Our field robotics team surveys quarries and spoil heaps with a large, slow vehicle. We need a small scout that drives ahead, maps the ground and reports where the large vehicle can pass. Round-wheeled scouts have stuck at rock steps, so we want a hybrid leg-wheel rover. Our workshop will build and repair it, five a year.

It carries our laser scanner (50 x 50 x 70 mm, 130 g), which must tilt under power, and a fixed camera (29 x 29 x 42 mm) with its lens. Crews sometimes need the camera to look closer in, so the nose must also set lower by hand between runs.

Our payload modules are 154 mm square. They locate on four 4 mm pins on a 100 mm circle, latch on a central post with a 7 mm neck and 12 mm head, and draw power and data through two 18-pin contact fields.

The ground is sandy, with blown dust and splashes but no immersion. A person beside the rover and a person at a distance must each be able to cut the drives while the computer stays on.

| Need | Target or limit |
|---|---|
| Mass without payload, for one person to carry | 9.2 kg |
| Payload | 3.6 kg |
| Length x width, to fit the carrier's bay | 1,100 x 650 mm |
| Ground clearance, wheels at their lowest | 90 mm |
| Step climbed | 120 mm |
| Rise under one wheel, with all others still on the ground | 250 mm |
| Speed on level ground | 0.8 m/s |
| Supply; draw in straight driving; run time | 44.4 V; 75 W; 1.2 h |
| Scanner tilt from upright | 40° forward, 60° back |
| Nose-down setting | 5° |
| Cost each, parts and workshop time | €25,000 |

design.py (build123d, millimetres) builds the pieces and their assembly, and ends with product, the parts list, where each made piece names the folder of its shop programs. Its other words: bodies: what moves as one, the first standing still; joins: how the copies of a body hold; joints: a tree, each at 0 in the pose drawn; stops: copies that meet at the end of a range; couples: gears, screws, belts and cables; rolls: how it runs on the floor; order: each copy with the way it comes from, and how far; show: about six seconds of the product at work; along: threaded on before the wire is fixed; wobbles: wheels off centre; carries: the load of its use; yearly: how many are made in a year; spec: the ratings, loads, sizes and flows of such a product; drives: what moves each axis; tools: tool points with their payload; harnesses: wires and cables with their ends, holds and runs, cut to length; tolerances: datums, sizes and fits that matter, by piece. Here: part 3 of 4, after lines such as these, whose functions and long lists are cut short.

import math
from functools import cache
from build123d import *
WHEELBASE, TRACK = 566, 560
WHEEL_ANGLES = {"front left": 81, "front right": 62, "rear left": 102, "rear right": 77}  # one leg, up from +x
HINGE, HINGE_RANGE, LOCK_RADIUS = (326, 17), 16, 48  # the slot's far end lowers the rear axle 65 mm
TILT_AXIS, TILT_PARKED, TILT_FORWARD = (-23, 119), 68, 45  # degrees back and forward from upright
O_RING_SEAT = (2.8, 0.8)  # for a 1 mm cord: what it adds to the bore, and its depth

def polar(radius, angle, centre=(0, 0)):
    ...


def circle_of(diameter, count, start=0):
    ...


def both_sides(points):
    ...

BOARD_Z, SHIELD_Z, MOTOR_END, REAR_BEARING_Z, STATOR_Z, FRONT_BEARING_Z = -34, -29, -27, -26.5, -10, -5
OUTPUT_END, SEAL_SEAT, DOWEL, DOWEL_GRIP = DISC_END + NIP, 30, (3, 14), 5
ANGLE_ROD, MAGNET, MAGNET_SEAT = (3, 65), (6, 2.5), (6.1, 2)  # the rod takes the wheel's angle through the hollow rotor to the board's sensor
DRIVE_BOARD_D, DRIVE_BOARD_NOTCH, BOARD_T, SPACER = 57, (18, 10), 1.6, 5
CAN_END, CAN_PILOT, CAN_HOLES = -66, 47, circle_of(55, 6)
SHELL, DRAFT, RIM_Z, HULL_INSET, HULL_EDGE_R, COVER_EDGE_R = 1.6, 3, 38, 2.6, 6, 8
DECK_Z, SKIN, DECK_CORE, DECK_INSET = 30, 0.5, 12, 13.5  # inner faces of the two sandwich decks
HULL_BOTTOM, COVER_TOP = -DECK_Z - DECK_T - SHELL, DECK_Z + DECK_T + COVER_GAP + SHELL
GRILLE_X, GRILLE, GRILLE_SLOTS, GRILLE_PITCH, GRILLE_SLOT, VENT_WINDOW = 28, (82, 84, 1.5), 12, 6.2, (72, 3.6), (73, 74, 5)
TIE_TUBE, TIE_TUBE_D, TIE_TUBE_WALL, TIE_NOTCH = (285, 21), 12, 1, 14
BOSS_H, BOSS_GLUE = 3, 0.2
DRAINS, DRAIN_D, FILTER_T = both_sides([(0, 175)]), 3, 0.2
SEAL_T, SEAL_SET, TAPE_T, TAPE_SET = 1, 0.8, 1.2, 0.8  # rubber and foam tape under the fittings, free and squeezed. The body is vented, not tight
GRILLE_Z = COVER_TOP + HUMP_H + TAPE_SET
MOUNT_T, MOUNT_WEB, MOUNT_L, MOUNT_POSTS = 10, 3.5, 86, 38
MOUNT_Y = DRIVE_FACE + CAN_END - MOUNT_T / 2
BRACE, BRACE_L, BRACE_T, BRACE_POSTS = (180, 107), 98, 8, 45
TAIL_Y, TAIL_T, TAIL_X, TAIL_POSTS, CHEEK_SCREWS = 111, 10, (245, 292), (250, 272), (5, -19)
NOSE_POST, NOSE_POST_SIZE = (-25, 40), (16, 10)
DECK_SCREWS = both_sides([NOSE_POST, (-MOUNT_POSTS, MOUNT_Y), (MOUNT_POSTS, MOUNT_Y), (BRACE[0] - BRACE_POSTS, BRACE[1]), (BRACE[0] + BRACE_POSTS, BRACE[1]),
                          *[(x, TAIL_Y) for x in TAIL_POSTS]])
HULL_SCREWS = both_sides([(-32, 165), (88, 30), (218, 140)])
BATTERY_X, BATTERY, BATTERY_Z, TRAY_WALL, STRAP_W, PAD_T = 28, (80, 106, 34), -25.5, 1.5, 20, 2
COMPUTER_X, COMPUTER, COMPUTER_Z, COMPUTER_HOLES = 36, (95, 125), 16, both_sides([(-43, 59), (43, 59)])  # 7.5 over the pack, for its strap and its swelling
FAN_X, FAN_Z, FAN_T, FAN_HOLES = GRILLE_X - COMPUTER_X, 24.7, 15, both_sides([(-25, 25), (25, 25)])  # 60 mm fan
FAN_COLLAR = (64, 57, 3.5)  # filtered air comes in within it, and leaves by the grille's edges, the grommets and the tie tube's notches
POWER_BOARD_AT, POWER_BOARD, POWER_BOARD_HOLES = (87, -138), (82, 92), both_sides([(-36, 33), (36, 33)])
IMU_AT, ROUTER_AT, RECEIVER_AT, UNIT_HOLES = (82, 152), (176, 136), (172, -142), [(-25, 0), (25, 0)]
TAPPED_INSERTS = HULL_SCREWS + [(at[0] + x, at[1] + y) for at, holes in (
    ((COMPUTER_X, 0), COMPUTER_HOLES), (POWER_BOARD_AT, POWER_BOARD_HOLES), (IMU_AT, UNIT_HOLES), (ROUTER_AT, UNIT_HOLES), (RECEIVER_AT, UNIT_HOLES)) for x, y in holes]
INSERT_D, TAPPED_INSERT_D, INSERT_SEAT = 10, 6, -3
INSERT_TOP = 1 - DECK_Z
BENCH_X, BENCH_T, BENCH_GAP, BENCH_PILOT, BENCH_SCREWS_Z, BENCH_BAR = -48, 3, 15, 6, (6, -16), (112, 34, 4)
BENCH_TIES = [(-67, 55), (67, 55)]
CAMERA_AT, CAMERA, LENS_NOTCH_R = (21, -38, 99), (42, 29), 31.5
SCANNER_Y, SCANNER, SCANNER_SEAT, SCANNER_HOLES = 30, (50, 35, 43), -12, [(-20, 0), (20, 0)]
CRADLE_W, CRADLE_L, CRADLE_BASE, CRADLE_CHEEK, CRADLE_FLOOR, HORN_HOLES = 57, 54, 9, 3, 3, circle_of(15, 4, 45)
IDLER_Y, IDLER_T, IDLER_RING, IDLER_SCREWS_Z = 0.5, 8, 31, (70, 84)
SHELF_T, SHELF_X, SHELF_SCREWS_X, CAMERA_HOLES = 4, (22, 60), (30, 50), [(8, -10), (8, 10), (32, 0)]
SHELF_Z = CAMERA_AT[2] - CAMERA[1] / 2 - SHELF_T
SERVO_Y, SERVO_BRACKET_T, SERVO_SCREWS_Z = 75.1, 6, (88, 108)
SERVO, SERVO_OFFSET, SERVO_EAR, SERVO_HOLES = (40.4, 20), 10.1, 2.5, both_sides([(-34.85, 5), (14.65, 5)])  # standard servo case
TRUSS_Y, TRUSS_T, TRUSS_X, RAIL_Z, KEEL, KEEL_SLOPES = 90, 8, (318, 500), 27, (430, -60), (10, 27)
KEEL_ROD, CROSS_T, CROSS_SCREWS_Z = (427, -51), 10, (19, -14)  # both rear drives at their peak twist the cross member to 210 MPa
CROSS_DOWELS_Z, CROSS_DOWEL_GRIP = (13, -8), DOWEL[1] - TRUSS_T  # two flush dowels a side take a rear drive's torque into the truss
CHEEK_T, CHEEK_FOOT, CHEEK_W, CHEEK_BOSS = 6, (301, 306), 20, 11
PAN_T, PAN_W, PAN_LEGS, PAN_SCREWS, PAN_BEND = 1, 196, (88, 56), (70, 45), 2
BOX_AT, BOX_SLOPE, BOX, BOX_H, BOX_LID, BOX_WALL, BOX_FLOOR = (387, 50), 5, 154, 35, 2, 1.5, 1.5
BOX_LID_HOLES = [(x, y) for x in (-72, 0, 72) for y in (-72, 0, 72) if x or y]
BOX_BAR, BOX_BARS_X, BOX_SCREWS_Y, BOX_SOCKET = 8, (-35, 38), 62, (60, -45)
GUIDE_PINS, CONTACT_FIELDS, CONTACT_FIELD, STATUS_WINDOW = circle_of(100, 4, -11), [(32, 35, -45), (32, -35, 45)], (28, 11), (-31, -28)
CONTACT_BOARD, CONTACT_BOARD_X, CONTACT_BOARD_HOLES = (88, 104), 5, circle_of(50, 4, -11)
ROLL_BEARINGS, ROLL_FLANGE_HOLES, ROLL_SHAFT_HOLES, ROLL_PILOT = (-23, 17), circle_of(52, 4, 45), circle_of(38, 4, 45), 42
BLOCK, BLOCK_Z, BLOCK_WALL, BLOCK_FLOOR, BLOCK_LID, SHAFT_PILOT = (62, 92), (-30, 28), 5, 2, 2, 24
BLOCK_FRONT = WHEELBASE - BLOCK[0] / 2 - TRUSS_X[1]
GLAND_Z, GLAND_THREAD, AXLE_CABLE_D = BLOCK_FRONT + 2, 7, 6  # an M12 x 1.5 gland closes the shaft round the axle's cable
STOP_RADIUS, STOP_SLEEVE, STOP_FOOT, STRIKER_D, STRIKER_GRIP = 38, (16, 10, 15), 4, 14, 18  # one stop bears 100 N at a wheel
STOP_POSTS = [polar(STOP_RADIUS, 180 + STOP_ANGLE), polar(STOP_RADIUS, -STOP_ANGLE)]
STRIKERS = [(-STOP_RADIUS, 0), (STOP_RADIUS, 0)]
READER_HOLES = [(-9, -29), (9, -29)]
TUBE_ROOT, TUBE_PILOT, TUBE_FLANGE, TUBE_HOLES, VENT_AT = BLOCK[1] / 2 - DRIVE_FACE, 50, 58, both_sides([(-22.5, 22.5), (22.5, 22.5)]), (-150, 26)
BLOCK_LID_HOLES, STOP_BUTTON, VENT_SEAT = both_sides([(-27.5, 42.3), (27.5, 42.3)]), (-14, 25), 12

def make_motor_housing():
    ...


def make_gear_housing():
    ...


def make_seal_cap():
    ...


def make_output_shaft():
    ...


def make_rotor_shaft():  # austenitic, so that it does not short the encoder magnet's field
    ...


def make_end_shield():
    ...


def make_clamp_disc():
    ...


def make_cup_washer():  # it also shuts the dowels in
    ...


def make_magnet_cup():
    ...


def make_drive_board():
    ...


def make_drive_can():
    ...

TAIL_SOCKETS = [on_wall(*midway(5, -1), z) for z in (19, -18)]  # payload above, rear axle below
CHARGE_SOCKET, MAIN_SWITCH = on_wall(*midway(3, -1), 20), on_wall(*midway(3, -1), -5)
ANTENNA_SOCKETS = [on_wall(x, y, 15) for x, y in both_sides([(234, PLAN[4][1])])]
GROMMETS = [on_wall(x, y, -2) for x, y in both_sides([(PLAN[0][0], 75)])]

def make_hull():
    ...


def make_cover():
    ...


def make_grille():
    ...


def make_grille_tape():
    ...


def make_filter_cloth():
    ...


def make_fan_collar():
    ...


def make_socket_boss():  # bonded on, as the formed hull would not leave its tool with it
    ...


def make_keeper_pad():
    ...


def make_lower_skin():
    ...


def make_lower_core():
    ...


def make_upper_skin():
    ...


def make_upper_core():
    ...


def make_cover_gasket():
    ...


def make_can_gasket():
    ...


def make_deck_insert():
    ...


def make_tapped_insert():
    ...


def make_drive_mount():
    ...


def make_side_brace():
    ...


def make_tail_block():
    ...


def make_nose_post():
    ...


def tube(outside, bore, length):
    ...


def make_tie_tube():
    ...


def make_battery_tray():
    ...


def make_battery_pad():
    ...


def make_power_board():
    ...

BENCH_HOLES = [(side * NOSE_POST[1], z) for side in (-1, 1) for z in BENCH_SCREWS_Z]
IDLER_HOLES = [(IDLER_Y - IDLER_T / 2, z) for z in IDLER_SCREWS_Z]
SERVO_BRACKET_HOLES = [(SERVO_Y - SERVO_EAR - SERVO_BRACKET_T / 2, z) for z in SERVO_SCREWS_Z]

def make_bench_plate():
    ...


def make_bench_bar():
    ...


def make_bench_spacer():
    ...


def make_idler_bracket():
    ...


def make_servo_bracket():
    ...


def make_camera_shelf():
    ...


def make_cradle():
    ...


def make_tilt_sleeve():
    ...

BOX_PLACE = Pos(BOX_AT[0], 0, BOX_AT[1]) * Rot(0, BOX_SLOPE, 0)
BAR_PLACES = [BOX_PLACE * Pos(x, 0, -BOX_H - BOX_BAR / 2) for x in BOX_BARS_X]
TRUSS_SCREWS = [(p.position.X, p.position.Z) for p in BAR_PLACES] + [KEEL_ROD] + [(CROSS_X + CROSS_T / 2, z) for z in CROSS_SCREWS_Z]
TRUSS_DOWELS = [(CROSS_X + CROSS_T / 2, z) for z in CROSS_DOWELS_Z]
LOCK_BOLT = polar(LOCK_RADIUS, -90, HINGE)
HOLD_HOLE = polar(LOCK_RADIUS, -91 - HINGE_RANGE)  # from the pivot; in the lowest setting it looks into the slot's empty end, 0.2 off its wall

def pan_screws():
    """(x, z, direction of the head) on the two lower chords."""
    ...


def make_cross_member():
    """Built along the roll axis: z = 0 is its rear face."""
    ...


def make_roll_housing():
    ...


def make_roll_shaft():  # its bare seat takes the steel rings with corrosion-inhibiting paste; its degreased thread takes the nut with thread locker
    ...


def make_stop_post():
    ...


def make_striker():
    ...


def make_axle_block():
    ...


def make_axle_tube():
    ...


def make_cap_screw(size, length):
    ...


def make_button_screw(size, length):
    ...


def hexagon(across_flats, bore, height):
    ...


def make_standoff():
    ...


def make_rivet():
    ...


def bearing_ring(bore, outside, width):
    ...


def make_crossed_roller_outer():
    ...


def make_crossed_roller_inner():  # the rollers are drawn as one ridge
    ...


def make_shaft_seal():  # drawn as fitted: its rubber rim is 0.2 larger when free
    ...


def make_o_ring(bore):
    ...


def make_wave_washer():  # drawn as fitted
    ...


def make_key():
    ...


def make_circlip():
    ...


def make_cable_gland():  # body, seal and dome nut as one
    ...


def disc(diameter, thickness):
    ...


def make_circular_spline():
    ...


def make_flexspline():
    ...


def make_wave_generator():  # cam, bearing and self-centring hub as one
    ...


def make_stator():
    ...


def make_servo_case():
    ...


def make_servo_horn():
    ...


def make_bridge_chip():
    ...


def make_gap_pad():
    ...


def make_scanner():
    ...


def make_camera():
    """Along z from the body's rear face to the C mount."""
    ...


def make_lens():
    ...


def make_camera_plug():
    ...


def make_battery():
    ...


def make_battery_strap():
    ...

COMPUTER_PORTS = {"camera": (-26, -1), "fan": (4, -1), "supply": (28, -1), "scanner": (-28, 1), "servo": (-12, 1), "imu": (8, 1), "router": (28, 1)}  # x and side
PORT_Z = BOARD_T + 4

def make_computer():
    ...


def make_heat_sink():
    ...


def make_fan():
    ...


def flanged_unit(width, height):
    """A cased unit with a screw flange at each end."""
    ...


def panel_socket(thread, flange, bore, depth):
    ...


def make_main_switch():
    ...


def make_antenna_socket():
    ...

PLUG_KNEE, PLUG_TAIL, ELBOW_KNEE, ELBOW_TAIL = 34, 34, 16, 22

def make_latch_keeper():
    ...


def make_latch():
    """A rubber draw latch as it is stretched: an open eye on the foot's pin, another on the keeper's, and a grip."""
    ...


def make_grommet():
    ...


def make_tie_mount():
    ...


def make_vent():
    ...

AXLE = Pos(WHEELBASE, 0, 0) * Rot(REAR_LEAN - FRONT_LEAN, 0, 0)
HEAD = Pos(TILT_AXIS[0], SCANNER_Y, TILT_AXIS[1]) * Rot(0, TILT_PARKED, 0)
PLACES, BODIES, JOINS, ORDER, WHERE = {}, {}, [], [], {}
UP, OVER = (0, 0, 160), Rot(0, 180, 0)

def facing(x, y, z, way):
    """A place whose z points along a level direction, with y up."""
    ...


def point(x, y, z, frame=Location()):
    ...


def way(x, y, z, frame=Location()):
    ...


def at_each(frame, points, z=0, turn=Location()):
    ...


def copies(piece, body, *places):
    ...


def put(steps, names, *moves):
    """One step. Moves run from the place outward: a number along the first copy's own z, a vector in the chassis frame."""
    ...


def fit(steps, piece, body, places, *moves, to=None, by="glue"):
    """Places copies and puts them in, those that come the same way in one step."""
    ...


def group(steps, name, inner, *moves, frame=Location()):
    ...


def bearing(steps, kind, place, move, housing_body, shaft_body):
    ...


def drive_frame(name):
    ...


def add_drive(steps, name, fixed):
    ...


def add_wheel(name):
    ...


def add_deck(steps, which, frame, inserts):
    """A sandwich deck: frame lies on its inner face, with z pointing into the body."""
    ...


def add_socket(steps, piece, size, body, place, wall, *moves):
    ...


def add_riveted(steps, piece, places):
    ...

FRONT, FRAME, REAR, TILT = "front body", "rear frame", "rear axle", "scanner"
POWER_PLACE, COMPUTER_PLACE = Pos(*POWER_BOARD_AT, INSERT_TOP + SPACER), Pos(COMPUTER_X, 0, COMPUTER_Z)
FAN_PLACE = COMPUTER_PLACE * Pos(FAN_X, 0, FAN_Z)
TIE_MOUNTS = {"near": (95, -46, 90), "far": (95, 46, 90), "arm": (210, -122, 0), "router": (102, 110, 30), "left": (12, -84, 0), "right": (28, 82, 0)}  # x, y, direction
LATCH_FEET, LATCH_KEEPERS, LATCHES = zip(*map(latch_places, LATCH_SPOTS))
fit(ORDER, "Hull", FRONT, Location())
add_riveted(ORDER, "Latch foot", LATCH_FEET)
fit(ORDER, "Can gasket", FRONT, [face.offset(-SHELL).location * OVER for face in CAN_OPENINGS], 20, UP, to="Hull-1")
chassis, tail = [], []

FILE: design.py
floor = add_deck(chassis, "Lower", Pos(0, 0, -DECK_Z), [("Deck insert", DECK_SCREWS), ("Tapped insert", TAPPED_INSERTS)])
for side in (-1, 1):
    fit(chassis, "Drive mount", FRONT, facing(0, side * (MOUNT_Y + MOUNT_T / 2), 0, (0, -side, 0)), UP)
    fit(chassis, "Side brace", FRONT, facing(BRACE[0], side * BRACE[1] + BRACE_T / 2, 0, (0, -1, 0)), UP)
    fit(chassis, "Nose post", FRONT, facing(NOSE_POST[0], side * NOSE_POST[1] + NOSE_POST_SIZE[1] / 2, 0, (0, -1, 0)), UP)
fit(tail, "Tie tube", FRONT, facing(TIE_TUBE[0], TAIL_Y + TAIL_T / 2, TIE_TUBE[1], (0, -1, 0)))
for side in (-1, 1):
    fit(tail, "Tail block", FRONT, facing(TAIL_X[0], side * TAIL_Y + TAIL_T / 2, 0, (0, -1, 0)), (0, side * 30, 0), to="Tie tube-1")
group(chassis, "tail", tail, UP)
fit(chassis, "Cap screw M4x12", FRONT, at_each(Location(), DECK_SCREWS, INSERT_SEAT - DECK_Z, OVER), 40)
fit(chassis, "Tie mount", FRONT, [Pos(x, y, -DECK_Z) * Rot(0, 0, a) for x, y, a in TIE_MOUNTS.values()], UP, to=floor)
group(ORDER, "chassis", chassis, UP)
fit(ORDER, "Sealing washer M3", FRONT, at_each(Location(), HULL_SCREWS, HULL_BOTTOM, OVER), 30)
fit(ORDER, "Button screw M3x8", FRONT, at_each(Location(), HULL_SCREWS, HULL_BOTTOM - SEAL_SET, OVER), 30)

# Sockets in the hull
TAIL_PLACES = [TAIL_SOCKETS[0].location, TAIL_SOCKETS[1].offset(BOSS_H).location]
fit(ORDER, "Socket boss", FRONT, TAIL_SOCKETS[1].location, 40, to="Hull-1")
add_socket(ORDER, "Push pull socket", "M12", FRONT, TAIL_PLACES[0], SHELL, 18, UP)
add_socket(ORDER, "Axle socket", "M12", FRONT, TAIL_PLACES[1], SHELL + BOSS_H, 18, UP)
add_socket(ORDER, "Main switch", "M12", FRONT, MAIN_SWITCH.location, SHELL, 20, UP)
add_socket(ORDER, "Charge socket", "M9", FRONT, CHARGE_SOCKET.location, SHELL, 18, UP)
for face in ANTENNA_SOCKETS:
    add_socket(ORDER, "Antenna socket", "SMA", FRONT, face.location, SHELL, 15, UP)
fit(ORDER, "Grommet", FRONT, [face.location for face in GROMMETS], 40)

# Cans for the front drives
for name in ("front left", "front right"):
    fit(ORDER, "Drive can", FRONT, drive_frame(name), 90)
    for place in at_each(drive_frame(name), CAN_HOLES, CAN_END - MOUNT_WEB, OVER):
        fit(ORDER, "Cap screw M3x8", FRONT, place, 20, UP)

# Battery and electronics
fit(ORDER, "Battery tray", FRONT, Pos(BATTERY_X, 0, -DECK_Z), UP, to=floor)
fit(ORDER, "Battery pad", FRONT, Pos(BATTERY_X, 0, BATTERY_Z - 1.5), UP, to="Battery tray-1")
fit(ORDER, "Battery", FRONT, Pos(BATTERY_X, 0, BATTERY_Z), UP)
ORDER.append({"put": copies("Battery strap", FRONT, Pos(BATTERY_X, 0, BATTERY_Z)), "in_place": "threaded"})
JOINS.append(["Battery strap-1", "Battery tray-1", "tie"])
fit(ORDER, "Standoff M3x45", FRONT, at_each(Pos(COMPUTER_X, 0), COMPUTER_HOLES, INSERT_TOP), UP)
put(ORDER, copies("Computer", FRONT, COMPUTER_PLACE) + copies("Heat sink", FRONT, COMPUTER_PLACE), UP)
fit(ORDER, "Button screw M3x6", FRONT, at_each(COMPUTER_PLACE, COMPUTER_HOLES, BOARD_T), UP)
fit(ORDER, "Fan", FRONT, FAN_PLACE, UP)
fit(ORDER, "Button screw M3x20", FRONT, at_each(FAN_PLACE, FAN_HOLES, FAN_T), UP)
fit(ORDER, "Fan collar", FRONT, Pos(GRILLE_X, 0, GRILLE_Z - FAN_COLLAR[2]), UP, to="Fan-1")
fit(ORDER, "Spacer M3x5", FRONT, at_each(POWER_PLACE, POWER_BOARD_HOLES, -SPACER), UP)
fit(ORDER, "Power board", FRONT, POWER_PLACE, UP)
fit(ORDER, "Cap screw M3x12", FRONT, at_each(POWER_PLACE, POWER_BOARD_HOLES, BOARD_T), UP)
for piece, spot in (("Inertial unit", IMU_AT), ("Router", ROUTER_AT), ("Stop receiver", RECEIVER_AT)):
    fit(ORDER, piece, FRONT, Pos(*spot, INSERT_TOP), UP)
    fit(ORDER, "Cap screw M3x8", FRONT, at_each(Pos(*spot), UNIT_HOLES, INSERT_TOP + 3), UP)
for name in ("front left", "front right"):
    add_drive(ORDER, name, FRONT)

# Upper deck and cover
deck, cover = [], []
add_deck(deck, "Upper", Pos(0, 0, DECK_Z) * OVER, [("Deck insert", DECK_SCREWS)])
group(ORDER, "upper deck", deck, UP)
fit(ORDER, "Cap screw M4x12", FRONT, at_each(Location(), DECK_SCREWS, DECK_Z - INSERT_SEAT), 50)
GRILLE_PLACE = Pos(GRILLE_X, 0, GRILLE_Z)
fit(cover, "Cover", FRONT, Location())
add_riveted(cover, "Latch keeper", LATCH_KEEPERS)
fit(cover, "Cover gasket", FRONT, Location(), -60, to="Cover-1")
fit(cover, "Grille tape", FRONT, GRILLE_PLACE * Pos(0, 0, -TAPE_T), 20, to="Cover-1")
fit(cover, "Filter cloth", FRONT, GRILLE_PLACE, 20, to="Grille tape-1")
fit(cover, "Grille", FRONT, GRILLE_PLACE * Pos(0, 0, FILTER_T), 20, to="Filter cloth-1")
group(ORDER, "cover", cover, UP)
for k, place in enumerate(LATCHES, 1):
    fit(ORDER, "Latch", FRONT, place, 40, to=[f"Latch foot-{k}", f"Latch keeper-{k}"], by="snap")

# Sensor bench. It overhangs the cover: for service it is screwed on one hole higher, 22 mm, and the cover lifts out to the rear
bench, head, eye = [], [], []
BENCH_PLACE = Plane.YZ.offset(BENCH_X - BENCH_T).location
IDLER_PLACE = facing(TILT_AXIS[0], IDLER_Y, TILT_AXIS[1], (0, -1, 0))
SERVO_PLACE = facing(TILT_AXIS[0], SERVO_Y, TILT_AXIS[1], (0, -1, 0)) * Rot(0, 0, 90)
HORN_PLACE = SERVO_PLACE * Rot(0, 0, -TILT_PARKED)
CAMERA_PLACE, SHELF_PLACE = facing(*CAMERA_AT, (-1, 0, 0)), Pos(*CAMERA_AT[:2], SHELF_Z)
fit(head, "Cradle", TILT, HEAD)
fit(head, "Scanner", TILT, HEAD * Pos(0, 0, SCANNER_SEAT), 40)
fit(head, "Cap screw M3x8", TILT, at_each(HEAD, SCANNER_HOLES, SCANNER_SEAT - CRADLE_FLOOR, OVER), 30)
fit(head, "Servo horn", TILT, HORN_PLACE, -20)
fit(head, "Cap screw M2.5x5", TILT, at_each(HORN_PLACE, HORN_HOLES, 14.6, OVER), 20)
fit(bench, "Bench plate", FRONT, BENCH_PLACE)
fit(bench, "Idler bracket", FRONT, IDLER_PLACE, (30, 0, 0))
fit(bench, "Servo bracket", FRONT, facing(TILT_AXIS[0], SERVO_Y - SERVO_EAR, TILT_AXIS[1], (0, -1, 0)), (30, 0, 0))
fit(bench, "Button screw M3x8", FRONT, at_each(BENCH_PLACE, IDLER_HOLES + SERVO_BRACKET_HOLES, 0, OVER), 30)
rings = bearing(bench, "Tilt bearing", IDLER_PLACE * Pos(0, 0, IDLER_T - 7), 80, FRONT, TILT)
JOINS.append([rings[0], "Idler bracket-1", "press"])
group(bench, "head", head, UP)
fit(bench, "Tilt sleeve", TILT, IDLER_PLACE * Pos(0, 0, IDLER_T), 80, to=rings[1])
fit(bench, "Button screw M3x14", TILT, IDLER_PLACE * Pos(0, 0, IDLER_T + 2), 80)
put(bench, copies("Servo case", FRONT, SERVO_PLACE) + copies("Servo output", TILT, HORN_PLACE * Pos(0, 0, 5.6)), -40)
fit(bench, "Button screw M4x8", FRONT, at_each(SERVO_PLACE, SERVO_HOLES, 0, OVER), 50)
fit(eye, "Camera", FRONT, CAMERA_PLACE)
fit(eye, "Lens", FRONT, CAMERA_PLACE * Pos(0, 0, 13), 20)
fit(eye, "Camera shelf", FRONT, SHELF_PLACE, -30)
fit(eye, "Button screw M3x8", FRONT, at_each(SHELF_PLACE, CAMERA_HOLES, 0, OVER), 30)
group(bench, "camera", eye, UP)
fit(bench, "Cap screw M3x10", FRONT, [Pos(x, IDLER_Y - IDLER_T / 2, SHELF_Z + SHELF_T) for x in SHELF_SCREWS_X], UP)
for k, place in enumerate(at_each(BENCH_PLACE, BENCH_HOLES, BENCH_T)):
    fit(ORDER, "Bench spacer", FRONT, place, -60, to=f"Nose post-{1 + k // 2}")
group(ORDER, "bench", bench, (-160, 0, 0))
fit(ORDER, "Bench bar", FRONT, BENCH_PLACE * Pos(0, 0, -BENCH_BAR[2]), -40)
fit(ORDER, "Button screw M4x30", FRONT, at_each(BENCH_PLACE, BENCH_HOLES, -BENCH_BAR[2], OVER), 60)
fit(ORDER, "Camera plug", FRONT, CAMERA_PLACE * Pos(0, 0, -CAMERA[0]) * OVER, 20, UP, to="Camera-1", by="press")  # its own latch holds it

# Rear axle with the roll shaft. Gland, O-rings and gasket close it, thread locker seals its screws, and it breathes by the vents
axle, spindle, rear, box, lid = [], [], [], [], []
ROLL = Plane.YZ.offset(TRUSS_X[1]).location
ROLLED = AXLE * Pos(-WHEELBASE, 0, 0) * ROLL
AXLE_TIES = both_sides([(12, 30)])
fit(axle, "Axle block", REAR, AXLE)
fit(axle, "Tie mount", REAR, at_each(AXLE, AXLE_TIES, BLOCK_Z[0] + BLOCK_FLOOR, Rot(0, 0, 90)), UP, to="Axle block-1")
fit(axle, "Roll shaft O ring", REAR, ROLLED * Pos(0, 0, BLOCK_FRONT + O_RING_SEAT[1] / 2), -30)
fit(spindle, "Roll shaft", REAR, ROLLED)
fit(spindle, "Cable gland", REAR, ROLLED * Pos(0, 0, GLAND_Z), 30)
group(axle, "roll shaft", spindle, -40, frame=ROLLED)
fit(axle, "Cap screw M4x8", REAR, at_each(ROLLED, ROLL_SHAFT_HOLES, BLOCK_FRONT - 3, OVER), 90)
fit(axle, "Striker", REAR, at_each(ROLLED, STRIKERS, BLOCK_FRONT, OVER), 90)
fit(axle, "Cap screw M6x25", REAR, at_each(ROLLED, STRIKERS, BLOCK_FRONT - STRIKER_GRIP, OVER), 90)
for name in ("rear left", "rear right"):
    frame = drive_frame(name)
    fit(axle, "Tube O ring", REAR, frame * Pos(0, 0, TUBE_ROOT - O_RING_SEAT[1] / 2), 30)
    fit(axle, "Axle tube", REAR, frame, 30)
    for x, y in TUBE_HOLES:
        fit(axle, "Button screw M4x10", REAR, frame * Pos(x, y, TUBE_ROOT + 4), 14, (0, 0, math.copysign(60, y)))
    fit(axle, "Vent", REAR, frame * Plane((0, VENT_AT[1], VENT_AT[0]), z_dir=(0, 1, 0)).location, 30)

# Roll joint and rear frame
fit(rear, "Cross member", FRAME, ROLL)
fit(rear, "Roll housing", FRAME, ROLL, 50)
fit(rear, "Button screw M4x10", FRAME, at_each(ROLL, ROLL_FLANGE_HOLES, 3), 50)
for place in at_each(ROLL, STOP_POSTS):
    post = fit(rear, "Stop post", FRAME, place, 40)
    fit(rear, "Cap screw M6x20", FRAME, place * Pos(0, 0, -CROSS_T) * OVER, 40)
    fit(rear, "Stop sleeve", FRAME, place * Pos(0, 0, STOP_FOOT), 40, to=post, by="press")
rings = bearing(rear, "Roll bearing", ROLL * Pos(0, 0, ROLL_BEARINGS[1]), 30, FRAME, REAR)
fit(rear, "Roll spacer", REAR, ROLL * Pos(0, 0, ROLL_BEARINGS[0] + 7), -60)
rings = rings + bearing(rear, "Roll bearing", ROLL * Pos(0, 0, ROLL_BEARINGS[0]), -30, FRAME, REAR)
JOINS.extend([ring, "Roll housing-1", "press"] for ring in rings[::2])
group(rear, "axle", axle, (90, 0, 0))
fit(rear, "Encoder ring", REAR, ROLLED * Pos(0, 0, ROLL_BEARINGS[0]) * OVER, 30)
fit(rear, "Locknut", REAR, ROLLED * Pos(0, 0, ROLL_BEARINGS[0] - 5) * OVER, 30, to="Roll shaft-1")
READER_PLACE = ROLL * Pos(0, 0, -CROSS_T) * OVER
fit(rear, "Encoder reader", FRAME, READER_PLACE, (0, 0, -40))
fit(rear, "Cap screw M3x8", FRAME, at_each(READER_PLACE, READER_HOLES, 3), 50)
for side in (-1, 1):
    outer = side * (TRUSS_Y + TRUSS_T)
    fit(rear, "Frame dowel", FRAME, [facing(x, side * (TRUSS_Y - CROSS_DOWEL_GRIP), z, (0, side, 0)) for x, z in TRUSS_DOWELS], 30, to="Cross member-1", by="press")
    fit(rear, "Truss", FRAME, facing(HINGE[0], max(outer, side * TRUSS_Y), HINGE[1], (0, -1, 0)), (0, side * 20, 0), UP)
    if side < 0:
        fit(rear, "Box bar", FRAME, BAR_PLACES, UP)
        fit(rear, "Keel rod", FRAME, Pos(KEEL_ROD[0], 0, KEEL_ROD[1]), (0, 0, -40))
    fit(rear, "Button screw M4x16", FRAME, [facing(x, outer, z, (0, side, 0)) for x, z in TRUSS_SCREWS], 140)
fit(rear, "Belly pan", FRAME, Pos(KEEL[0], 0, KEEL[1]), -40)
for x, z, angle in pan_screws():
    out = polar(1, angle)
    under = Plane((x, 0, z), (0, 1, 0), (out[0], 0, out[1])).location
    fit(rear, "Button screw M3x6", FRAME, at_each(under, [(side * (TRUSS_Y + TRUSS_T / 2), 0) for side in (-1, 1)], PAN_T), 40)

# Payload interface
CONTACT_PLACE = BOX_PLACE * Pos(0, 0, -BOX_LID - SPACER - BOARD_T)
BOX_SOCKET_PLACE = BOX_PLACE * Pos(*BOX_SOCKET, -BOX_H) * OVER
ELBOW_PLACE = BOX_SOCKET_PLACE * Pos(0, 0, SEAL_SET + 4) * Rot(0, 0, 235)
fit(box, "Payload box", FRAME, BOX_PLACE)
add_socket(box, "Push pull socket", "M12", FRAME, BOX_SOCKET_PLACE, BOX_FLOOR, 60)
fit(box, "Elbow plug", FRAME, ELBOW_PLACE, 20, to="Push pull socket-2", by="press")  # its own latch holds it
group(rear, "box", box, 80, frame=BOX_PLACE)
fit(rear, "Button screw M3x8", FRAME, at_each(BOX_PLACE, both_sides([(x, BOX_SCREWS_Y) for x in BOX_BARS_X]), BOX_FLOOR - BOX_H), 60)
fit(lid, "Payload lid", FRAME, BOX_PLACE * Pos(0, 0, -BOX_LID))
fit(lid, "Guide pin", FRAME, at_each(BOX_PLACE, GUIDE_PINS), 30)
fit(lid, "Latch post", FRAME, BOX_PLACE, 40)
fit(lid, "Nut M3", FRAME, at_each(BOX_PLACE, GUIDE_PINS, -BOX_LID, OVER), 30)
fit(lid, "Nut M4", FRAME, BOX_PLACE * Pos(0, 0, -BOX_LID) * OVER, 30)
fit(lid, "Status window", FRAME, BOX_PLACE * Pos(*STATUS_WINDOW, -BOX_LID), 40, to="Payload lid-1")
fit(lid, "Button screw M3x12", FRAME, at_each(BOX_PLACE, CONTACT_BOARD_HOLES), 50)
fit(lid, "Spacer M3x5", FRAME, at_each(CONTACT_PLACE, CONTACT_BOARD_HOLES, BOARD_T), -30)
contacts = []
fit(contacts, "Contact board", FRAME, CONTACT_PLACE)
fit(contacts, "Contact field", FRAME, [CONTACT_PLACE * Pos(x, y, BOARD_T) * Rot(0, 0, a) for x, y, a in CONTACT_FIELDS], 20, to="Contact board-1", by="solder")
group(lid, "contacts", contacts, -40, frame=BOX_PLACE)
fit(lid, "Nut M3", FRAME, at_each(CONTACT_PLACE, CONTACT_BOARD_HOLES, 0, OVER), 30)

# Set-up hinge
for side in (-1, 1):
    fit(ORDER, "Hinge cheek", FRONT, facing(HINGE[0], side * (TRUSS_Y + TRUSS_T), HINGE[1] - LOCK_RADIUS / 2, (0, -1, 0)) * Rot(90 + 90 * side, 0, 0), (40, 0, 0))
    fit(ORDER, "Cap screw M5x25", FRONT, [facing(CHEEK_FOOT[1], side * TAIL_Y, z, (1, 0, 0)) for z in CHEEK_SCREWS], 70)
group(ORDER, "rear frame", rear, (120, 0, 0))
for side, hand in ((-1, "left"), (1, "right")):
    outside = side * (TRUSS_Y + TRUSS_T + CHEEK_T)
    fit(ORDER, "Pivot screw", FRAME, facing(HINGE[0], outside, HINGE[1], (0, side, 0)), 180)
    fit(ORDER, "Lock bolt", FRONT, facing(LOCK_BOLT[0], outside, LOCK_BOLT[1], (0, side, 0)), 180, to=f"Hinge cheek-{1 + (side > 0)}")  # retaining compound
    inside = facing(LOCK_BOLT[0], side * TRUSS_Y, LOCK_BOLT[1], (0, -side, 0))
    fit(ORDER, "Washer M6", f"{hand} lock nut", inside, 15, (0, 0, -50))
    fit(ORDER, "Nylon nut", f"{hand} lock nut", inside * Pos(0, 0, 1.6), 15, (0, 0, -50))
    parked = facing(HINGE[0] + HOLD_HOLE[0], outside, HINGE[1] - LOCK_RADIUS - HOLD_HOLE[1], (0, side, 0))
    fit(ORDER, "Cap screw M6x16", FRONT, parked, 60)  # A2-70, with a nylon patch instead of thread locker, as it moves to the lower hole

# Plugs, rear drives and lids
PLUG_PLACES = [place * Pos(0, 0, SEAL_SET + 4) * Rot(0, 0, 16) for place in TAIL_PLACES]
for plug, socket, place in zip(("Angled plug", "Axle plug"), ("Push pull socket-1", "Axle socket-1"), PLUG_PLACES):
    fit(ORDER, plug, FRONT, place, 160, to=socket, by="press")  # its own latch holds it
group(ORDER, "payload lid", lid, 60, frame=BOX_PLACE)
fit(ORDER, "Button screw M3x8", FRAME, at_each(BOX_PLACE, BOX_LID_HOLES), 60)
for name in ("rear left", "rear right"):
    add_drive(ORDER, name, REAR)
stop = []
LID_PLACE = AXLE * Pos(0, 0, BLOCK_Z[1] + TAPE_SET)
STOP_PLACE = LID_PLACE * Pos(*STOP_BUTTON, BLOCK_LID)
fit(stop, "Axle lid", REAR, LID_PLACE)
fit(stop, "Axle gasket", REAR, LID_PLACE * Pos(0, 0, -TAPE_T), -20, to="Axle lid-1")
put(stop, copies("Stop button", REAR, STOP_PLACE) + copies("Stop button head", "stop button", STOP_PLACE), 50)
fit(stop, "Stop button nut", REAR, STOP_PLACE * Pos(0, 0, -BLOCK_LID) * OVER, 40)
group(ORDER, "axle lid", stop, 80, frame=AXLE)
fit(ORDER, "Button screw M3x8", REAR, at_each(LID_PLACE, BLOCK_LID_HOLES, BLOCK_LID), 60)

# Antennas, swung to the rear, and wheels
fit(ORDER, "Short antenna", FRONT, ANTENNA_SOCKETS[0].location * Pos(0, 0, SEAL_SET + 5) * Rot(0, 0, -18), 120)
fit(ORDER, "Long antenna", FRONT, ANTENNA_SOCKETS[1].location * Pos(0, 0, SEAL_SET + 5) * Rot(0, 0, 15), 120)
for name in WHEEL_ANGLES:
    add_wheel(name)


#
# Rails
#   BAT+      44.4 V battery, 15 A main fuse on the power board; the charge socket reaches it through 3 A
#   +48V      drive bus behind the stop relay and a soft-start transistor, with a brake chopper at 51.8 V; 1.5 A running for each of
#             LEFT+ and RIGHT+ (5 A fuses), REAR_LEFT+ and REAR_RIGHT+ (4 A fuses)
#   ON+       44.4 V behind 3 A and the main switch; feeds both converters and the payload's switch
#   PAYLOAD+  44.4 V through 2 A; dead until a seated payload links LOOP on one contact field to DOCK on the other, and dead in a stop
#   +12V      5 A converter; computer 2.1 A, and through it scanner 0.35 A, camera 0.25 A and fan 0.15 A
#   +5V       5 A converter; through the computer to servo 1 A, router 0.4 A and inertial unit 0.1 A
#   AUX+      12 V through 1 A; roll encoder, stop receiver and the relay's coil
# Each wheel motor (1.5 A at 7.8 N m, 5.4 A at 28 N m) and its Hall sensors: the bridge and inputs of its own drive board, by its motor and Hall harnesses.
# Drive boards and roll encoder: CAN to the computer, by the drive, tail, axle and payload harnesses. The payload has the computer's second, isolated CAN port.
# Tilt servo: commands and its measured angle on one serial wire of the head harness.
# Stop: AUX+, stop button, STOP, radio receiver, COIL. Either contact, or the main switch, opens both relay and transistor and so cuts all four drives.
# The computer stays on in a stop, and the drives wake disabled until it starts them.

DRIVE_NETS = ["+48V", "GND", "CANH", "CANL"]
AXLE_NETS = ["REAR_LEFT+", "GND", "GND", "REAR_RIGHT+", "AUX+", "STOP", "CANH", "CANL"]
DOCK_NETS, ENCODER_NETS = ["PAYLOAD+", "GND", "PAY_H", "PAY_L", "LOOP", "DOCK"], ["AUX+", "GND", "CANH", "CANL"]
PAYLOAD_NETS = DOCK_NETS + ENCODER_NETS
COMPUTER_NETS = ["+12V", "GND", "+5V", "GND", "BAT_SENSE", "CANH", "CANL", "PAY_H", "PAY_L", "BUS_SENSE"]
RECEIVER_NETS = ["AUX+", "GND", "STOP", "COIL"]
HALL_NETS = ["+3V3", "GND", "HALL1", "HALL2", "HALL3"]
ETHERNET = ["TX+", "TX-", "RX+", "RX-", "SCREEN"]
CAN_PAIR, ETHERNET_QUAD = ("2x0.14 twisted pair, 120 ohm", 2, 2), ("4x0.05 screened star quad robot cable, 100 ohm, with drain wire", 2.2, len(ETHERNET))  # kind, diameter, cores
DATA_CABLES = {"CANH": CAN_PAIR, "PAY_H": CAN_PAIR, "TX+": ETHERNET_QUAD}  # by their first net
COLOURS = {"GND": "black", "CANH": "yellow", "CANL": "green", "STOP": "violet", "COIL": "blue", "AUX+": "orange", "+5V": "orange", "U": "red", "V": "yellow", "W": "blue",
           "TX+": "white", "TX-": "orange", "RX+": "grey", "RX-": "green", "HALL1": "yellow", "HALL2": "green", "HALL3": "blue", "BUS_SENSE": "grey", "RXD": "grey",
           "PAY_H": "white", "PAY_L": "blue", "LOOP": "brown", "DOCK": "grey", "SCREEN": "black"}
HARNESSES = []


def on_board(board, reference, **more):
    return {"board": board, "ref": reference, **more}


def power(reference, **more):
    return on_board("Power board-1", reference, **more)


def end(copy, by, at, out, frame=Location(), row=None, **more):
    return {"on": copy, "by": by, "at": point(*at, frame), "out": way(*out, frame), **({"row": way(*row, frame)} if row else {}), **more}


def port(name, by):
    x, side = COMPUTER_PORTS[name]
    return end("Computer-1", by, (x, side * COMPUTER[1] / 2, PORT_Z), (0, side, 0), COMPUTER_PLACE, (1, 0, 0))


def solder_cups(copy, depth, count):
    frame = WHERE[copy]
    cups = {str(k): point(x, y, -depth, frame) for k, (x, y) in enumerate(circle_of(8 if count > 2 else 4, count), 1)}
    return end(copy, "solder", (0, 0, -depth), (0, 0, -1), frame, pins=cups)


def tie(copy, at, along, frame=Location(), **more):
    return {"tie": copy, "at": point(*at, frame), "along": way(*along, frame), **more}


def deck_tie(name, bundle):
    copy = f"Tie mount-{list(TIE_MOUNTS).index(name) + 1}"
    return tie(copy, (0, 0, 4 + bundle / 2), (1, 0, 0), WHERE[copy])


def wires(first, second, nets, size, amps, signal=None, pins=None, to_pins=None):
    """One wire a net, pin to pin. Supplies and phases have the size and the current; the others are signals."""
    rows = []
    for k, net in enumerate(nets):
        name = net.split(">")[0]
        loaded = name in ("GND", "U", "V", "W", "SWITCH_IN") or "+" in name and name not in ("AUX+", *ETHERNET)
        colour = COLOURS.get(name, "red" if loaded else "white")
        rows.append([net, f"{first}.{pins[k] if pins else k + 1}", f"{second}.{to_pins[k] if to_pins else k + 1}",
                     f"{size if loaded else signal or size} {colour}", amps if loaded else 0.05])
    return rows


def run(*via, cover=None, frame=Location()):
    """Names of ends and holds, and between them the free length and the points that the fitter leads it by."""
    return {"via": [point(*v, frame) if isinstance(v, tuple) else v for v in via], **({"cover": cover} if cover else {})}


def cable(kind, diameter, rows, sizes=None):
    """Wires as the cores of one cable."""
    (first, _), (second, _) = rows[0][1].split("."), rows[0][2].split(".")
    cores = [[net, start.split(".")[1], finish.split(".")[1], wire.split()[-1] + (sizes or {}).get(net, ""), amps] for net, start, finish, wire, amps in rows]
    return {"kind": kind, "d": diameter, "from": first, "to": second, "cores": cores}


def harness(name, after, ends, runs, wires=(), holds=None, cables=()):
    """CAN and Ethernet are taken out of the single wires, and run in their cables."""
    rows, single, cables = list(wires), [], list(cables)
    while rows:
        kind, diameter, count = DATA_CABLES.get(rows[0][0], (None, 0, 1))
        cables.append(cable(kind, diameter, rows[:count])) if kind else single.append(rows[0])
        del rows[:count]
    HARNESSES.append({"name": name, "after": after, "ends": ends, "holds": holds or {}, "runs": runs, "wires": single, "cables": cables})


POWER_WIRE, LIGHT_WIRE, SIGNAL_WIRE, FINE_WIRE = "AWG20 silicone", "AWG22 silicone", "AWG26 silicone", "AWG28 PTFE"
LAST_UNIT = "Stop receiver-1"

for k, name in enumerate(WHEEL_ANGLES, 1):
    frame, board, stator = drive_frame(name), f"Drive board-{k}", f"Motor stator-{k}"
    harness(f"{name} motor", f"@{name} board", {"coils": end(stator, "lead", (21, 0, STATOR_Z - 12), (0, 0, -1), frame, (0, 1, 0), pitch=1.8), "plug": on_board(board, "J2", fitted_in_place=True)},
            [run("coils", 60, (21, 0, -40), (20, 0, -53), (15, -8, -61), "plug", cover="sleeve", frame=frame)], wires("coils", "plug", "UVW", LIGHT_WIRE, 2))
    harness(f"{name} Hall", f"@{name} board", {"sensors": end(stator, "lead", (-21, 0, STATOR_Z - 14.5), (0, 0, -1), frame, (0, 1, 0), pitch=0.9), "plug": on_board(board, "J3")},
            [run("sensors", 45, (-22, 0, -42), (-17, 0, -51), "plug", cover="sleeve", frame=frame)], wires("sensors", "plug", HALL_NETS, FINE_WIRE, 0.02))

harness("battery", LAST_UNIT, {"cells": end("Battery-1", "lead", (BATTERY_X + BATTERY[0] / 2, -36, -2), (1, 0, 0), row=(0, 0, 1), pitch=3.8), "plug": power("J1")},
        [run("cells", 115, (82, -55, -2), (80, -88, 8), (72, -108, 16), "plug")], wires("cells", "plug", ["GND", "BAT+"], "AWG14 silicone", 8))
harness("main switch", LAST_UNIT, {"plug": power("J3"), "switch": solder_cups("Main switch-1", 16, 2)},
        [run("plug", 45, (112, -170, 2), (124, -164, -1), "switch")], wires("plug", "switch", ["SWITCH_IN", "ON+"], LIGHT_WIRE, 2, pins=[1, 3]))
harness("charger", LAST_UNIT, {"plug": power("J2"), "socket": solder_cups("Charge socket-1", 12, 2)},
        [run("plug", 65, (110, -158, 10), (122, -161, 20), "socket")], wires("plug", "socket", ["CHARGE+", "GND"], LIGHT_WIRE, 2))
# Each drive's lead has a service loop: its plug comes 60 mm out of the can or tube
harness("left drive", LAST_UNIT, {"plug": power("J4", keyed="both front branches are alike"), "drive": on_board("Drive board-1", "J1")},
        [run("plug", 90, (54, -98, 10), (38, -88, -10), "tie", 200, (-14, -90, -20), (-28, -104, -4), (-10, -110, 18), (16, -108, 16), (24, -118, -4), (10, -136, 0), "drive", cover="twisted")],
        wires("plug", "drive", ["LEFT+>+48V", *DRIVE_NETS[1:]], POWER_WIRE, 1.5, SIGNAL_WIRE), {"tie": deck_tie("left", 4.4)})
harness("right drive", LAST_UNIT, {"plug": power("J5", keyed="both front branches are alike"), "drive": on_board("Drive board-2", "J1")},
        [run("plug", 80, (95, -88, 8), (95, -70, -12), "near", 93, "far", 95, (80, 78, -22), "right", 205, (0, 94, -22), (-20, 106, -8), (-4, 114, 14), (20, 114, 8), (10, 120, -8), (-8, 136, 0), "drive", cover="twisted")],
        wires("plug", "drive", ["RIGHT+>+48V", *DRIVE_NETS[1:]], POWER_WIRE, 1.5, SIGNAL_WIRE), {name: deck_tie(name, 4.4) for name in ("near", "far", "right")})
harness("computer", LAST_UNIT, {"plug": power("J8"), "port": port("supply", "Micro-Fit 2x5")},
        [run("plug", 105, (85, -132, 18), (74, -104, 23), (64, -86, 22), "port")], wires("plug", "port", COMPUTER_NETS, POWER_WIRE, 2.9, SIGNAL_WIRE))
harness("fan", LAST_UNIT, {"fan": end("Fan-1", "lead", (12, -30, FAN_Z + 2), (0, -1, 0), COMPUTER_PLACE, (1, 0, 0), pitch=1.2), "port": port("fan", "JST PH 2")},
        [run("fan", 75, (12, -52, 16), (12, -72, 12), (7, -77, 7), "port", frame=COMPUTER_PLACE)], wires("fan", "port", COMPUTER_NETS[:2], SIGNAL_WIRE, 0.15))
harness("inertial unit", LAST_UNIT, {"port": port("imu", "JST GH 4"), "unit": end("Inertial unit-1", "JST GH 4", (-8, -21, 15), (0, -1, 0), WHERE["Inertial unit-1"], (1, 0, 0))},
        [run("port", 83, (58, 98, 0), "unit", cover="twisted")], wires("port", "unit", ["+5V", "GND", "TXD", "RXD"], FINE_WIRE, 0.1))
harness("router", LAST_UNIT, {"port": port("router", "JST GH 7"), "unit": end("Router-1", "JST GH 7", (-21, -10, 10), (-1, 0, 0), WHERE["Router-1"], (0, 1, 0))},
        [run("port", 82, (71, 88, 0), "tie", 55, "unit", cover="twisted")], wires("port", "unit", ["+5V", "GND", *ETHERNET], FINE_WIRE, 0.4), {"tie": deck_tie("router", 2.8)})
harness("radio stop", LAST_UNIT, {"plug": power("J9"), "unit": end(LAST_UNIT, "JST PH 4", (-12, -4, 14), (0, 0, 1), WHERE[LAST_UNIT], (0, 1, 0))},
        [run("plug", 65, (140, -152, 4), "unit")], wires("plug", "unit", RECEIVER_NETS, SIGNAL_WIRE, 0.1))
for k, (name, unit, height) in enumerate((("stop aerial", LAST_UNIT, 14), ("router aerial", "Router-1", 16))):
    side = 2 * k - 1
    harness(name, LAST_UNIT, {"unit": end(unit, "U.FL", (14, 0, height), (0, 0, 1), WHERE[unit], exit=way(1, 0, 0)),
                              "socket": end(f"Antenna socket-{k + 1}", "lead", (0, 0, -9), (0, 0, -1), WHERE[f"Antenna socket-{k + 1}"])},
            [run("unit", 73, (212, side * 138, 0), (230, side * 142, 14), "socket")], cables=[{"kind": "coax", "d": 1.13, "from": "unit", "to": "socket"}])

tail_ends = {"axle": power("J6"), "payload": power("J7"), "upper": solder_cups("Push pull socket-1", 13, 10),
             "lower": solder_cups("Axle socket-1", 13, 8)}
harness("tail", LAST_UNIT, tail_ends,
        [run("axle", 115, (135, -121, 12), (165, -121, -5), "tie", 68, (248, -124, -20), "lower"), run("payload", 110, (134, -136, 2), (170, -123, -13), "tie"),
         run("tie", 90, (238, -123, -4), (252, -125, 17), "upper")],
        wires("axle", "lower", AXLE_NETS, LIGHT_WIRE, 1.5, SIGNAL_WIRE) + wires("payload", "upper", PAYLOAD_NETS, SIGNAL_WIRE, 1), {"tie": deck_tie("arm", 7.4)})

# The head's cables are threaded out through the grommets before the deck closes, and plugged and tied once the bench is on. Slack inside lets it be raised
head_tie = lambda side: tie("Bench plate-1", (BENCH_X - BENCH_T, side * 75.5, BENCH_TIES[0][1]), (0, 0, 1), after="@bench")
harness("camera", LAST_UNIT, {"port": port("camera", "JST GH 7"), "camera": end("Camera-1", "push-pull 7", (0, 0, 34), (0, 0, 1), WHERE["Camera plug-1"], drawn="Camera plug-1")},
        [run("port", 180, (6, -88, 16), (-8, -92, 2), (-14, -72, -8), (-28, -72, -4), (-42, -75, -2), (-60, -75, 12),
             "tie", 172, (-44, -70, 73), (-38, -46, 70), (-26, -20, 73), (0, -14, 76), (28, -34, 76),
             "tape", 95, (80, -58, 78), (108, -50, 84), "camera")],
        wires("port", "camera", ["+12V", "GND", *ETHERNET], FINE_WIRE, 0.25),
        {"tie": head_tie(-1), "tape": {"by": "tape", "on": "Camera shelf-1", "at": point(50, -47, SHELF_Z - 1.6), "along": way(1, -0.6, 0), "after": "@bench"}})
head_ends = {"data": port("scanner", "JST GH 7"), "bus": port("servo", "JST PH 3"),
             "scanner": end("Scanner-1", "lead", (SCANNER[0] / 2, 16, -4), (1, 0, 0), HEAD, (0, 1, 0), pitch=0.8),
             "servo": end("Servo case-1", "lead", (-SERVO_OFFSET - SERVO[0] / 2, 0, -22), (-1, 0, 0), SERVO_PLACE, (0, 1, 0), pitch=1.2)}
harness("head", LAST_UNIT, head_ends,
        [run("fork", 116, (-42, 75, -2), (-66, 75, 14), "tie", 175, (-38, 72, 72), (0, 74, 70), (30, 62, 80), (2, 46, 68), "scanner", cover="braid"),
         run("data", 64, (4, 86, 12), "fork"), run("bus", 80, (14, 88, 12), "fork"), run("tie", 65, (-46, 86, 70), (-30, 97, 70), "servo")],
        wires("data", "scanner", ["+12V", "GND", *ETHERNET], FINE_WIRE, 0.35) + wires("bus", "servo", ["SERVO_DATA", "+5V", "GND"], SIGNAL_WIRE, 1),
        {"tie": head_tie(1), "fork": {"at": point(-20, 80, 0), "along": way(1, 0.3, 0)}})

# The two braided cables along the left truss
tail_plug = lambda socket, plug, pins, amps: end(socket, f"push-pull {pins}", (PLUG_TAIL, 0, PLUG_KNEE), (1, 0, 0), WHERE[plug], drawn=plug, amps=amps)
payload_ends = {"plug": tail_plug("Push pull socket-1", "Angled plug-1", 10, 2.5),
                "box": end("Push pull socket-2", "push-pull 10", (ELBOW_TAIL, 0, ELBOW_KNEE), (1, 0, 0), ELBOW_PLACE, drawn="Elbow plug-1", amps=2.5),
                "encoder": end("Encoder reader-1", "JST GH 4", (5, -26, 11), (1, 0, 0), READER_PLACE, (0, 0, 1))}
harness("payload", "Axle plug-1", payload_ends,
        [run("plug", 105, (346, -134, 18), "tie", 125, (425, -112, -34), (465, -116, -28), "fork", 37, "box", cover="dark grey braid"), run("fork", 90, (474, -60, -22), "encoder")],
        wires("plug", "box", DOCK_NETS, SIGNAL_WIRE, 1) + wires("plug", "encoder", ENCODER_NETS, SIGNAL_WIRE, 0.05, pins=[7, 8, 9, 10]),
        {"tie": tie("Truss-1", (381, -TRUSS_Y - TRUSS_T - 3, -18), (1, 0, -0.7)), "fork": {"at": point(474, -92, -16), "along": way(-0.3, 1, 0.1)}})
axle_ends = {"plug": tail_plug("Axle socket-1", "Axle plug-1", 8, 5), "left": on_board("Drive board-3", "J1", keyed="each reaches its own tube only", fitted_in_place=True),
             "right": on_board("Drive board-4", "J1", keyed="each reaches its own tube only", fitted_in_place=True),
             "splices": {"by": "splice", "body": REAR, "at": point(2, 0, 0, AXLE), "along": way(1, 0, 0)},
             "stop": end("Stop button-1", "spade 2.8", (0, 0, -26), (0, 0, -1), STOP_PLACE, (1, 0, 0), pitch=8)}
axle_holds = {"truss": tie("Truss-1", (401, -TRUSS_Y - TRUSS_T - 3.8, -39), (1, 0, -0.4)), "keel": tie("Keel rod-1", (KEEL_ROD[0], -42, KEEL_ROD[1] + 7.6), (-0.6, 1, 0)),
              "gland": {"by": "Cable gland-1", "at": point(0, 0, 15, WHERE["Cable gland-1"]), "along": way(1, 0, 0)}}
axle_holds |= {f"{side} tie": tie(f"Tie mount-{k}", (0, 0, 6), (1, 0, 0), WHERE[f"Tie mount-{k}"]) for k, side in enumerate(("left", "right"), len(TIE_MOUNTS) + 1)}
service_loop = lambda s: [(s * x, s * (62 + 12 * k), z) for k in range(7) for x, z in [polar(17, -90 - 100 * k)]]
harness("axle", "Axle plug-1", axle_ends,
        [run("plug", 112, (358, -126, -18), "truss", 150, (436, -114, -45), (464, -96, -29), (450, -68, -36), "keel", 197, (414, -18, -30), (426, -3, -6), (450, 0, -1), "gland", cover="dark grey braid"),
         run("gland", 16, "splices"),
         *[run("splices", 55, (20, 8 * s, -10), f"{side} tie", 250, *service_loop(s), side, frame=AXLE) for side, s in (("left", -1), ("right", 1))],
         run("splices", 115, (20, 4, 12), (14, 20, 8), (2, 22, -14), "stop", frame=AXLE)],
        wires("splices", "left", ["REAR_LEFT+>+48V", *DRIVE_NETS[1:]], LIGHT_WIRE, 1.5, SIGNAL_WIRE, [1, 2, 7, 8])
        + wires("splices", "right", ["REAR_RIGHT+>+48V", *DRIVE_NETS[1:]], LIGHT_WIRE, 1.5, SIGNAL_WIRE, [4, 3, 7, 8])
        + wires("splices", "stop", ["AUX+", "STOP"], SIGNAL_WIRE, 0.1, pins=[5, 6]), axle_holds,
        [cable("8x0.34 PUR robot cable, twisted in pairs", AXLE_CABLE_D, wires("plug", "splices", AXLE_NETS, LIGHT_WIRE, 1.5), dict.fromkeys(AXLE_NETS[4:], " 0.14 mm2"))])
harness("contacts", "Axle plug-1", {"socket": solder_cups("Push pull socket-2", 13, 10), "plug": on_board("Contact board-1", "J1")},
        [run("socket", 120, (58, -38, -12), (52, -14, -24), (25, -10, -28), (8, -32, -28), "plug", frame=BOX_PLACE)], wires("socket", "plug", DOCK_NETS, SIGNAL_WIRE, 1))


def placed(piece, solid):
    return [place * solid for place in PLACES[piece]]


if __name__ == "__main__":
    assembly = Compound(children=[
        *placed("Hull", make_hull()),  # Hull
        *placed("Can gasket", make_can_gasket()),  # Can gasket
        *placed("Lower skin", make_lower_skin()),  # Lower skin
        *placed("Lower core", make_lower_core()),  # Lower core
        *placed("Deck insert", make_deck_insert()),  # Deck insert
        *placed("Tapped insert", make_tapped_insert()),  # Tapped insert
        *placed("Drive mount", make_drive_mount()),  # Drive mount
        *placed("Side brace", make_side_brace()),  # Side brace
        *placed("Nose post", make_nose_post()),  # Nose post
        *placed("Tie tube", make_tie_tube()),  # Tie tube
        *placed("Tail block", make_tail_block()),  # Tail block
        *placed("Cap screw M4x12", make_cap_screw(4, 12)),  # Cap screw M4x12
        *placed("Tie mount", make_tie_mount()),  # Tie mount
        *placed("Sealing washer M3", tube(7, 3.1, SEAL_T)),  # Sealing washer M3
        *placed("Button screw M3x8", make_button_screw(3, 8)),  # Button screw M3x8
        *placed("Sealing washer M12", tube(19, 12.1, SEAL_T)),  # Sealing washer M12
        *placed("Push pull socket", panel_socket(12, 19, 9, 13)),  # Push pull socket
        *placed("Socket boss", make_socket_boss()),  # Socket boss
        *placed("Axle socket", panel_socket(12, 19, 9, 13)),  # Axle socket
        *placed("Panel nut M12", hexagon(14, 12, 2.5)),  # Panel nut M12
        *placed("Main switch", make_main_switch()),  # Main switch
        *placed("Sealing washer M9", tube(14, 9.1, SEAL_T)),  # Sealing washer M9
        *placed("Charge socket", panel_socket(9, 14, 6, 12)),  # Charge socket
        *placed("Panel nut M9", hexagon(11, 9, 2)),  # Panel nut M9
        *placed("Sealing washer SMA", tube(16, 6.4, SEAL_T)),  # Sealing washer SMA
        *placed("Antenna socket", make_antenna_socket()),  # Antenna socket
        *placed("Panel nut SMA", hexagon(8, 6.35, 2)),  # Panel nut SMA
        *placed("Grommet", make_grommet()),  # Grommet
        *placed("Drive can", make_drive_can()),  # Drive can
        *placed("Cap screw M3x8", make_cap_screw(3, 8)),  # Cap screw M3x8
        *placed("Battery tray", make_battery_tray()),  # Battery tray
        *placed("Battery pad", make_battery_pad()),  # Battery pad
        *placed("Battery", make_battery()),  # Battery
        *placed("Battery strap", make_battery_strap()),  # Battery strap
        *placed("Standoff M3x45", make_standoff()),  # Standoff M3x45
        *placed("Computer", make_computer()),  # Computer
        *placed("Heat sink", make_heat_sink()),  # Heat sink
        *placed("Button screw M3x6", make_button_screw(3, 6)),  # Button screw M3x6
        *placed("Fan", make_fan()),  # Fan
        *placed("Fan collar", make_fan_collar()),  # Fan collar
        *placed("Button screw M3x20", make_button_screw(3, 20)),  # Button screw M3x20
        *placed("Spacer M3x5", tube(6, 3.2, SPACER)),  # Spacer M3x5
        *placed("Power board", make_power_board()),  # Power board
        *placed("Cap screw M3x12", make_cap_screw(3, 12)),  # Cap screw M3x12
        *placed("Inertial unit", flanged_unit(42, 24)),  # Inertial unit
        *placed("Router", flanged_unit(44, 16)),  # Router
        *placed("Stop receiver", flanged_unit(30, 14)),  # Stop receiver
        *placed("Rotor shaft", make_rotor_shaft()),  # Rotor shaft
        *placed("Motor rotor", tube(33.8, 26, 12)),  # Motor rotor
        *placed("Rotor bearing outer ring", bearing_ring(13.3, 19, 5)),  # Rotor bearing outer ring
        *placed("Rotor bearing inner ring", bearing_ring(10, 12.9, 5)),  # Rotor bearing inner ring
        *placed("Encoder magnet", disc(*MAGNET)),  # Encoder magnet
        *placed("Key", make_key()),  # Key
        *placed("Gear housing", make_gear_housing()),  # Gear housing
        *placed("Output bearing outer ring", make_crossed_roller_outer()),  # Output bearing outer ring
        *placed("Output bearing inner ring", make_crossed_roller_inner()),  # Output bearing inner ring
        *placed("Cap O ring", make_o_ring(41)),  # Cap O ring
        *placed("Seal cap", make_seal_cap()),  # Seal cap
        *placed("Shaft seal", make_shaft_seal()),  # Shaft seal
        *placed("Output shaft", make_output_shaft()),  # Output shaft
        *placed("Clamp disc", make_clamp_disc()),  # Clamp disc
        *placed("Flexspline", make_flexspline()),  # Flexspline
        *placed("Cup washer", make_cup_washer()),  # Cup washer
        *placed("Cup dowel", disc(*DOWEL)),  # Cup dowel
        *placed("Cup screw", make_cap_screw(4, 20)),  # Cup screw
        *placed("Gear screw", make_cap_screw(3, 12)),  # Gear screw
        *placed("Motor housing", make_motor_housing()),  # Motor housing
        *placed("Motor stator", make_stator()),  # Motor stator
        *placed("Wave washer", make_wave_washer()),  # Wave washer
        *placed("End shield", make_end_shield()),  # End shield
        *placed("Cap screw M2.5x6", make_cap_screw(2.5, 6)),  # Cap screw M2.5x6
        *placed("Wave generator", make_wave_generator()),  # Wave generator
        *placed("Circlip", make_circlip()),  # Circlip
        *placed("Pilot O ring", make_o_ring(59)),  # Pilot O ring
        *placed("Angle rod", disc(ANGLE_ROD[0] - 0.02, ANGLE_ROD[1])),  # Angle rod
        *placed("Magnet cup", make_magnet_cup()),  # Magnet cup
        *placed("Circular spline", make_circular_spline()),  # Circular spline
        *placed("Housing O ring", make_o_ring(56)),  # Housing O ring
        *placed("Spacer M2.5x5", tube(5, 2.7, SPACER)),  # Spacer M2.5x5
        *placed("Drive board", make_drive_board()),  # Drive board
        *placed("Bridge chip", make_bridge_chip()),  # Bridge chip
        *placed("Gap pad", make_gap_pad()),  # Gap pad
        *placed("Cap screw M2.5x10", make_cap_screw(2.5, 10)),  # Cap screw M2.5x10
        *placed("Cap screw M3x14", make_cap_screw(3, 14)),  # Cap screw M3x14
        *placed("Upper skin", make_upper_skin()),  # Upper skin
        *placed("Upper core", make_upper_core()),  # Upper core
        *placed("Cover gasket", make_cover_gasket()),  # Cover gasket
        *placed("Cover", make_cover()),  # Cover
        *placed("Grille tape", make_grille_tape()),  # Grille tape
        *placed("Filter cloth", make_filter_cloth()),  # Filter cloth
        *placed("Grille", make_grille()),  # Grille

        *placed("Keeper pad", make_keeper_pad()),  # Keeper pad
        *placed("Latch", make_latch()),  # Latch
        *placed("Latch foot", make_latch_keeper()),  # Latch foot
        *placed("Latch keeper", make_latch_keeper()),  # Latch keeper
        *placed("Rivet", make_rivet()),  # Rivet
        *placed("Cradle", make_cradle()),  # Cradle
        *placed("Scanner", make_scanner()),  # Scanner
        *placed("Servo horn", make_servo_horn()),  # Servo horn
        *placed("Cap screw M2.5x5", make_cap_screw(2.5, 5)),  # Cap screw M2.5x5
        *placed("Bench plate", make_bench_plate()),  # Bench plate
        *placed("Idler bracket", make_idler_bracket()),  # Idler bracket
        *placed("Servo bracket", make_servo_bracket()),  # Servo bracket
        *placed("Tilt bearing outer ring", bearing_ring(12.9, 22, 7)),  # Tilt bearing outer ring
        *placed("Tilt bearing inner ring", bearing_ring(8, 12.5, 7)),  # Tilt bearing inner ring
        *placed("Tilt sleeve", make_tilt_sleeve()),  # Tilt sleeve
        *placed("Button screw M3x14", make_button_screw(3, 14)),  # Button screw M3x14
        *placed("Servo case", make_servo_case()),  # Servo case
        *placed("Servo output", disc(5.9, 9.8)),  # Servo output
        *placed("Button screw M4x8", make_button_screw(4, 8)),  # Button screw M4x8
        *placed("Camera", make_camera()),  # Camera
        *placed("Lens", make_lens()),  # Lens
        *placed("Camera shelf", make_camera_shelf()),  # Camera shelf
        *placed("Cap screw M3x10", make_cap_screw(3, 10)),  # Cap screw M3x10
        *placed("Bench spacer", make_bench_spacer()),  # Bench spacer
        *placed("Bench bar", make_bench_bar()),  # Bench bar
        *placed("Button screw M4x30", make_button_screw(4, 30)),  # Button screw M4x30
        *placed("Camera plug", make_camera_plug()),  # Camera plug
        *placed("Axle block", make_axle_block()),  # Axle block
        *placed("Roll shaft", make_roll_shaft()),  # Roll shaft
        *placed("Roll shaft O ring", make_o_ring(SHAFT_PILOT)),  # Roll shaft O ring
        *placed("Cable gland", make_cable_gland()),  # Cable gland
        *placed("Tube O ring", make_o_ring(TUBE_PILOT)),  # Tube O ring
        *placed("Cap screw M4x8", make_cap_screw(4, 8)),  # Cap screw M4x8
        *placed("Striker", make_striker()),  # Striker
        *placed("Cap screw M6x25", make_cap_screw(6, 25)),  # Cap screw M6x25
        *placed("Axle tube", make_axle_tube()),  # Axle tube
        *placed("Button screw M4x10", make_button_screw(4, 10)),  # Button screw M4x10
        *placed("Vent", make_vent()),  # Vent
        *placed("Cross member", make_cross_member()),  # Cross member
        *placed("Roll housing", make_roll_housing()),  # Roll housing
        *placed("Stop post", make_stop_post()),  # Stop post
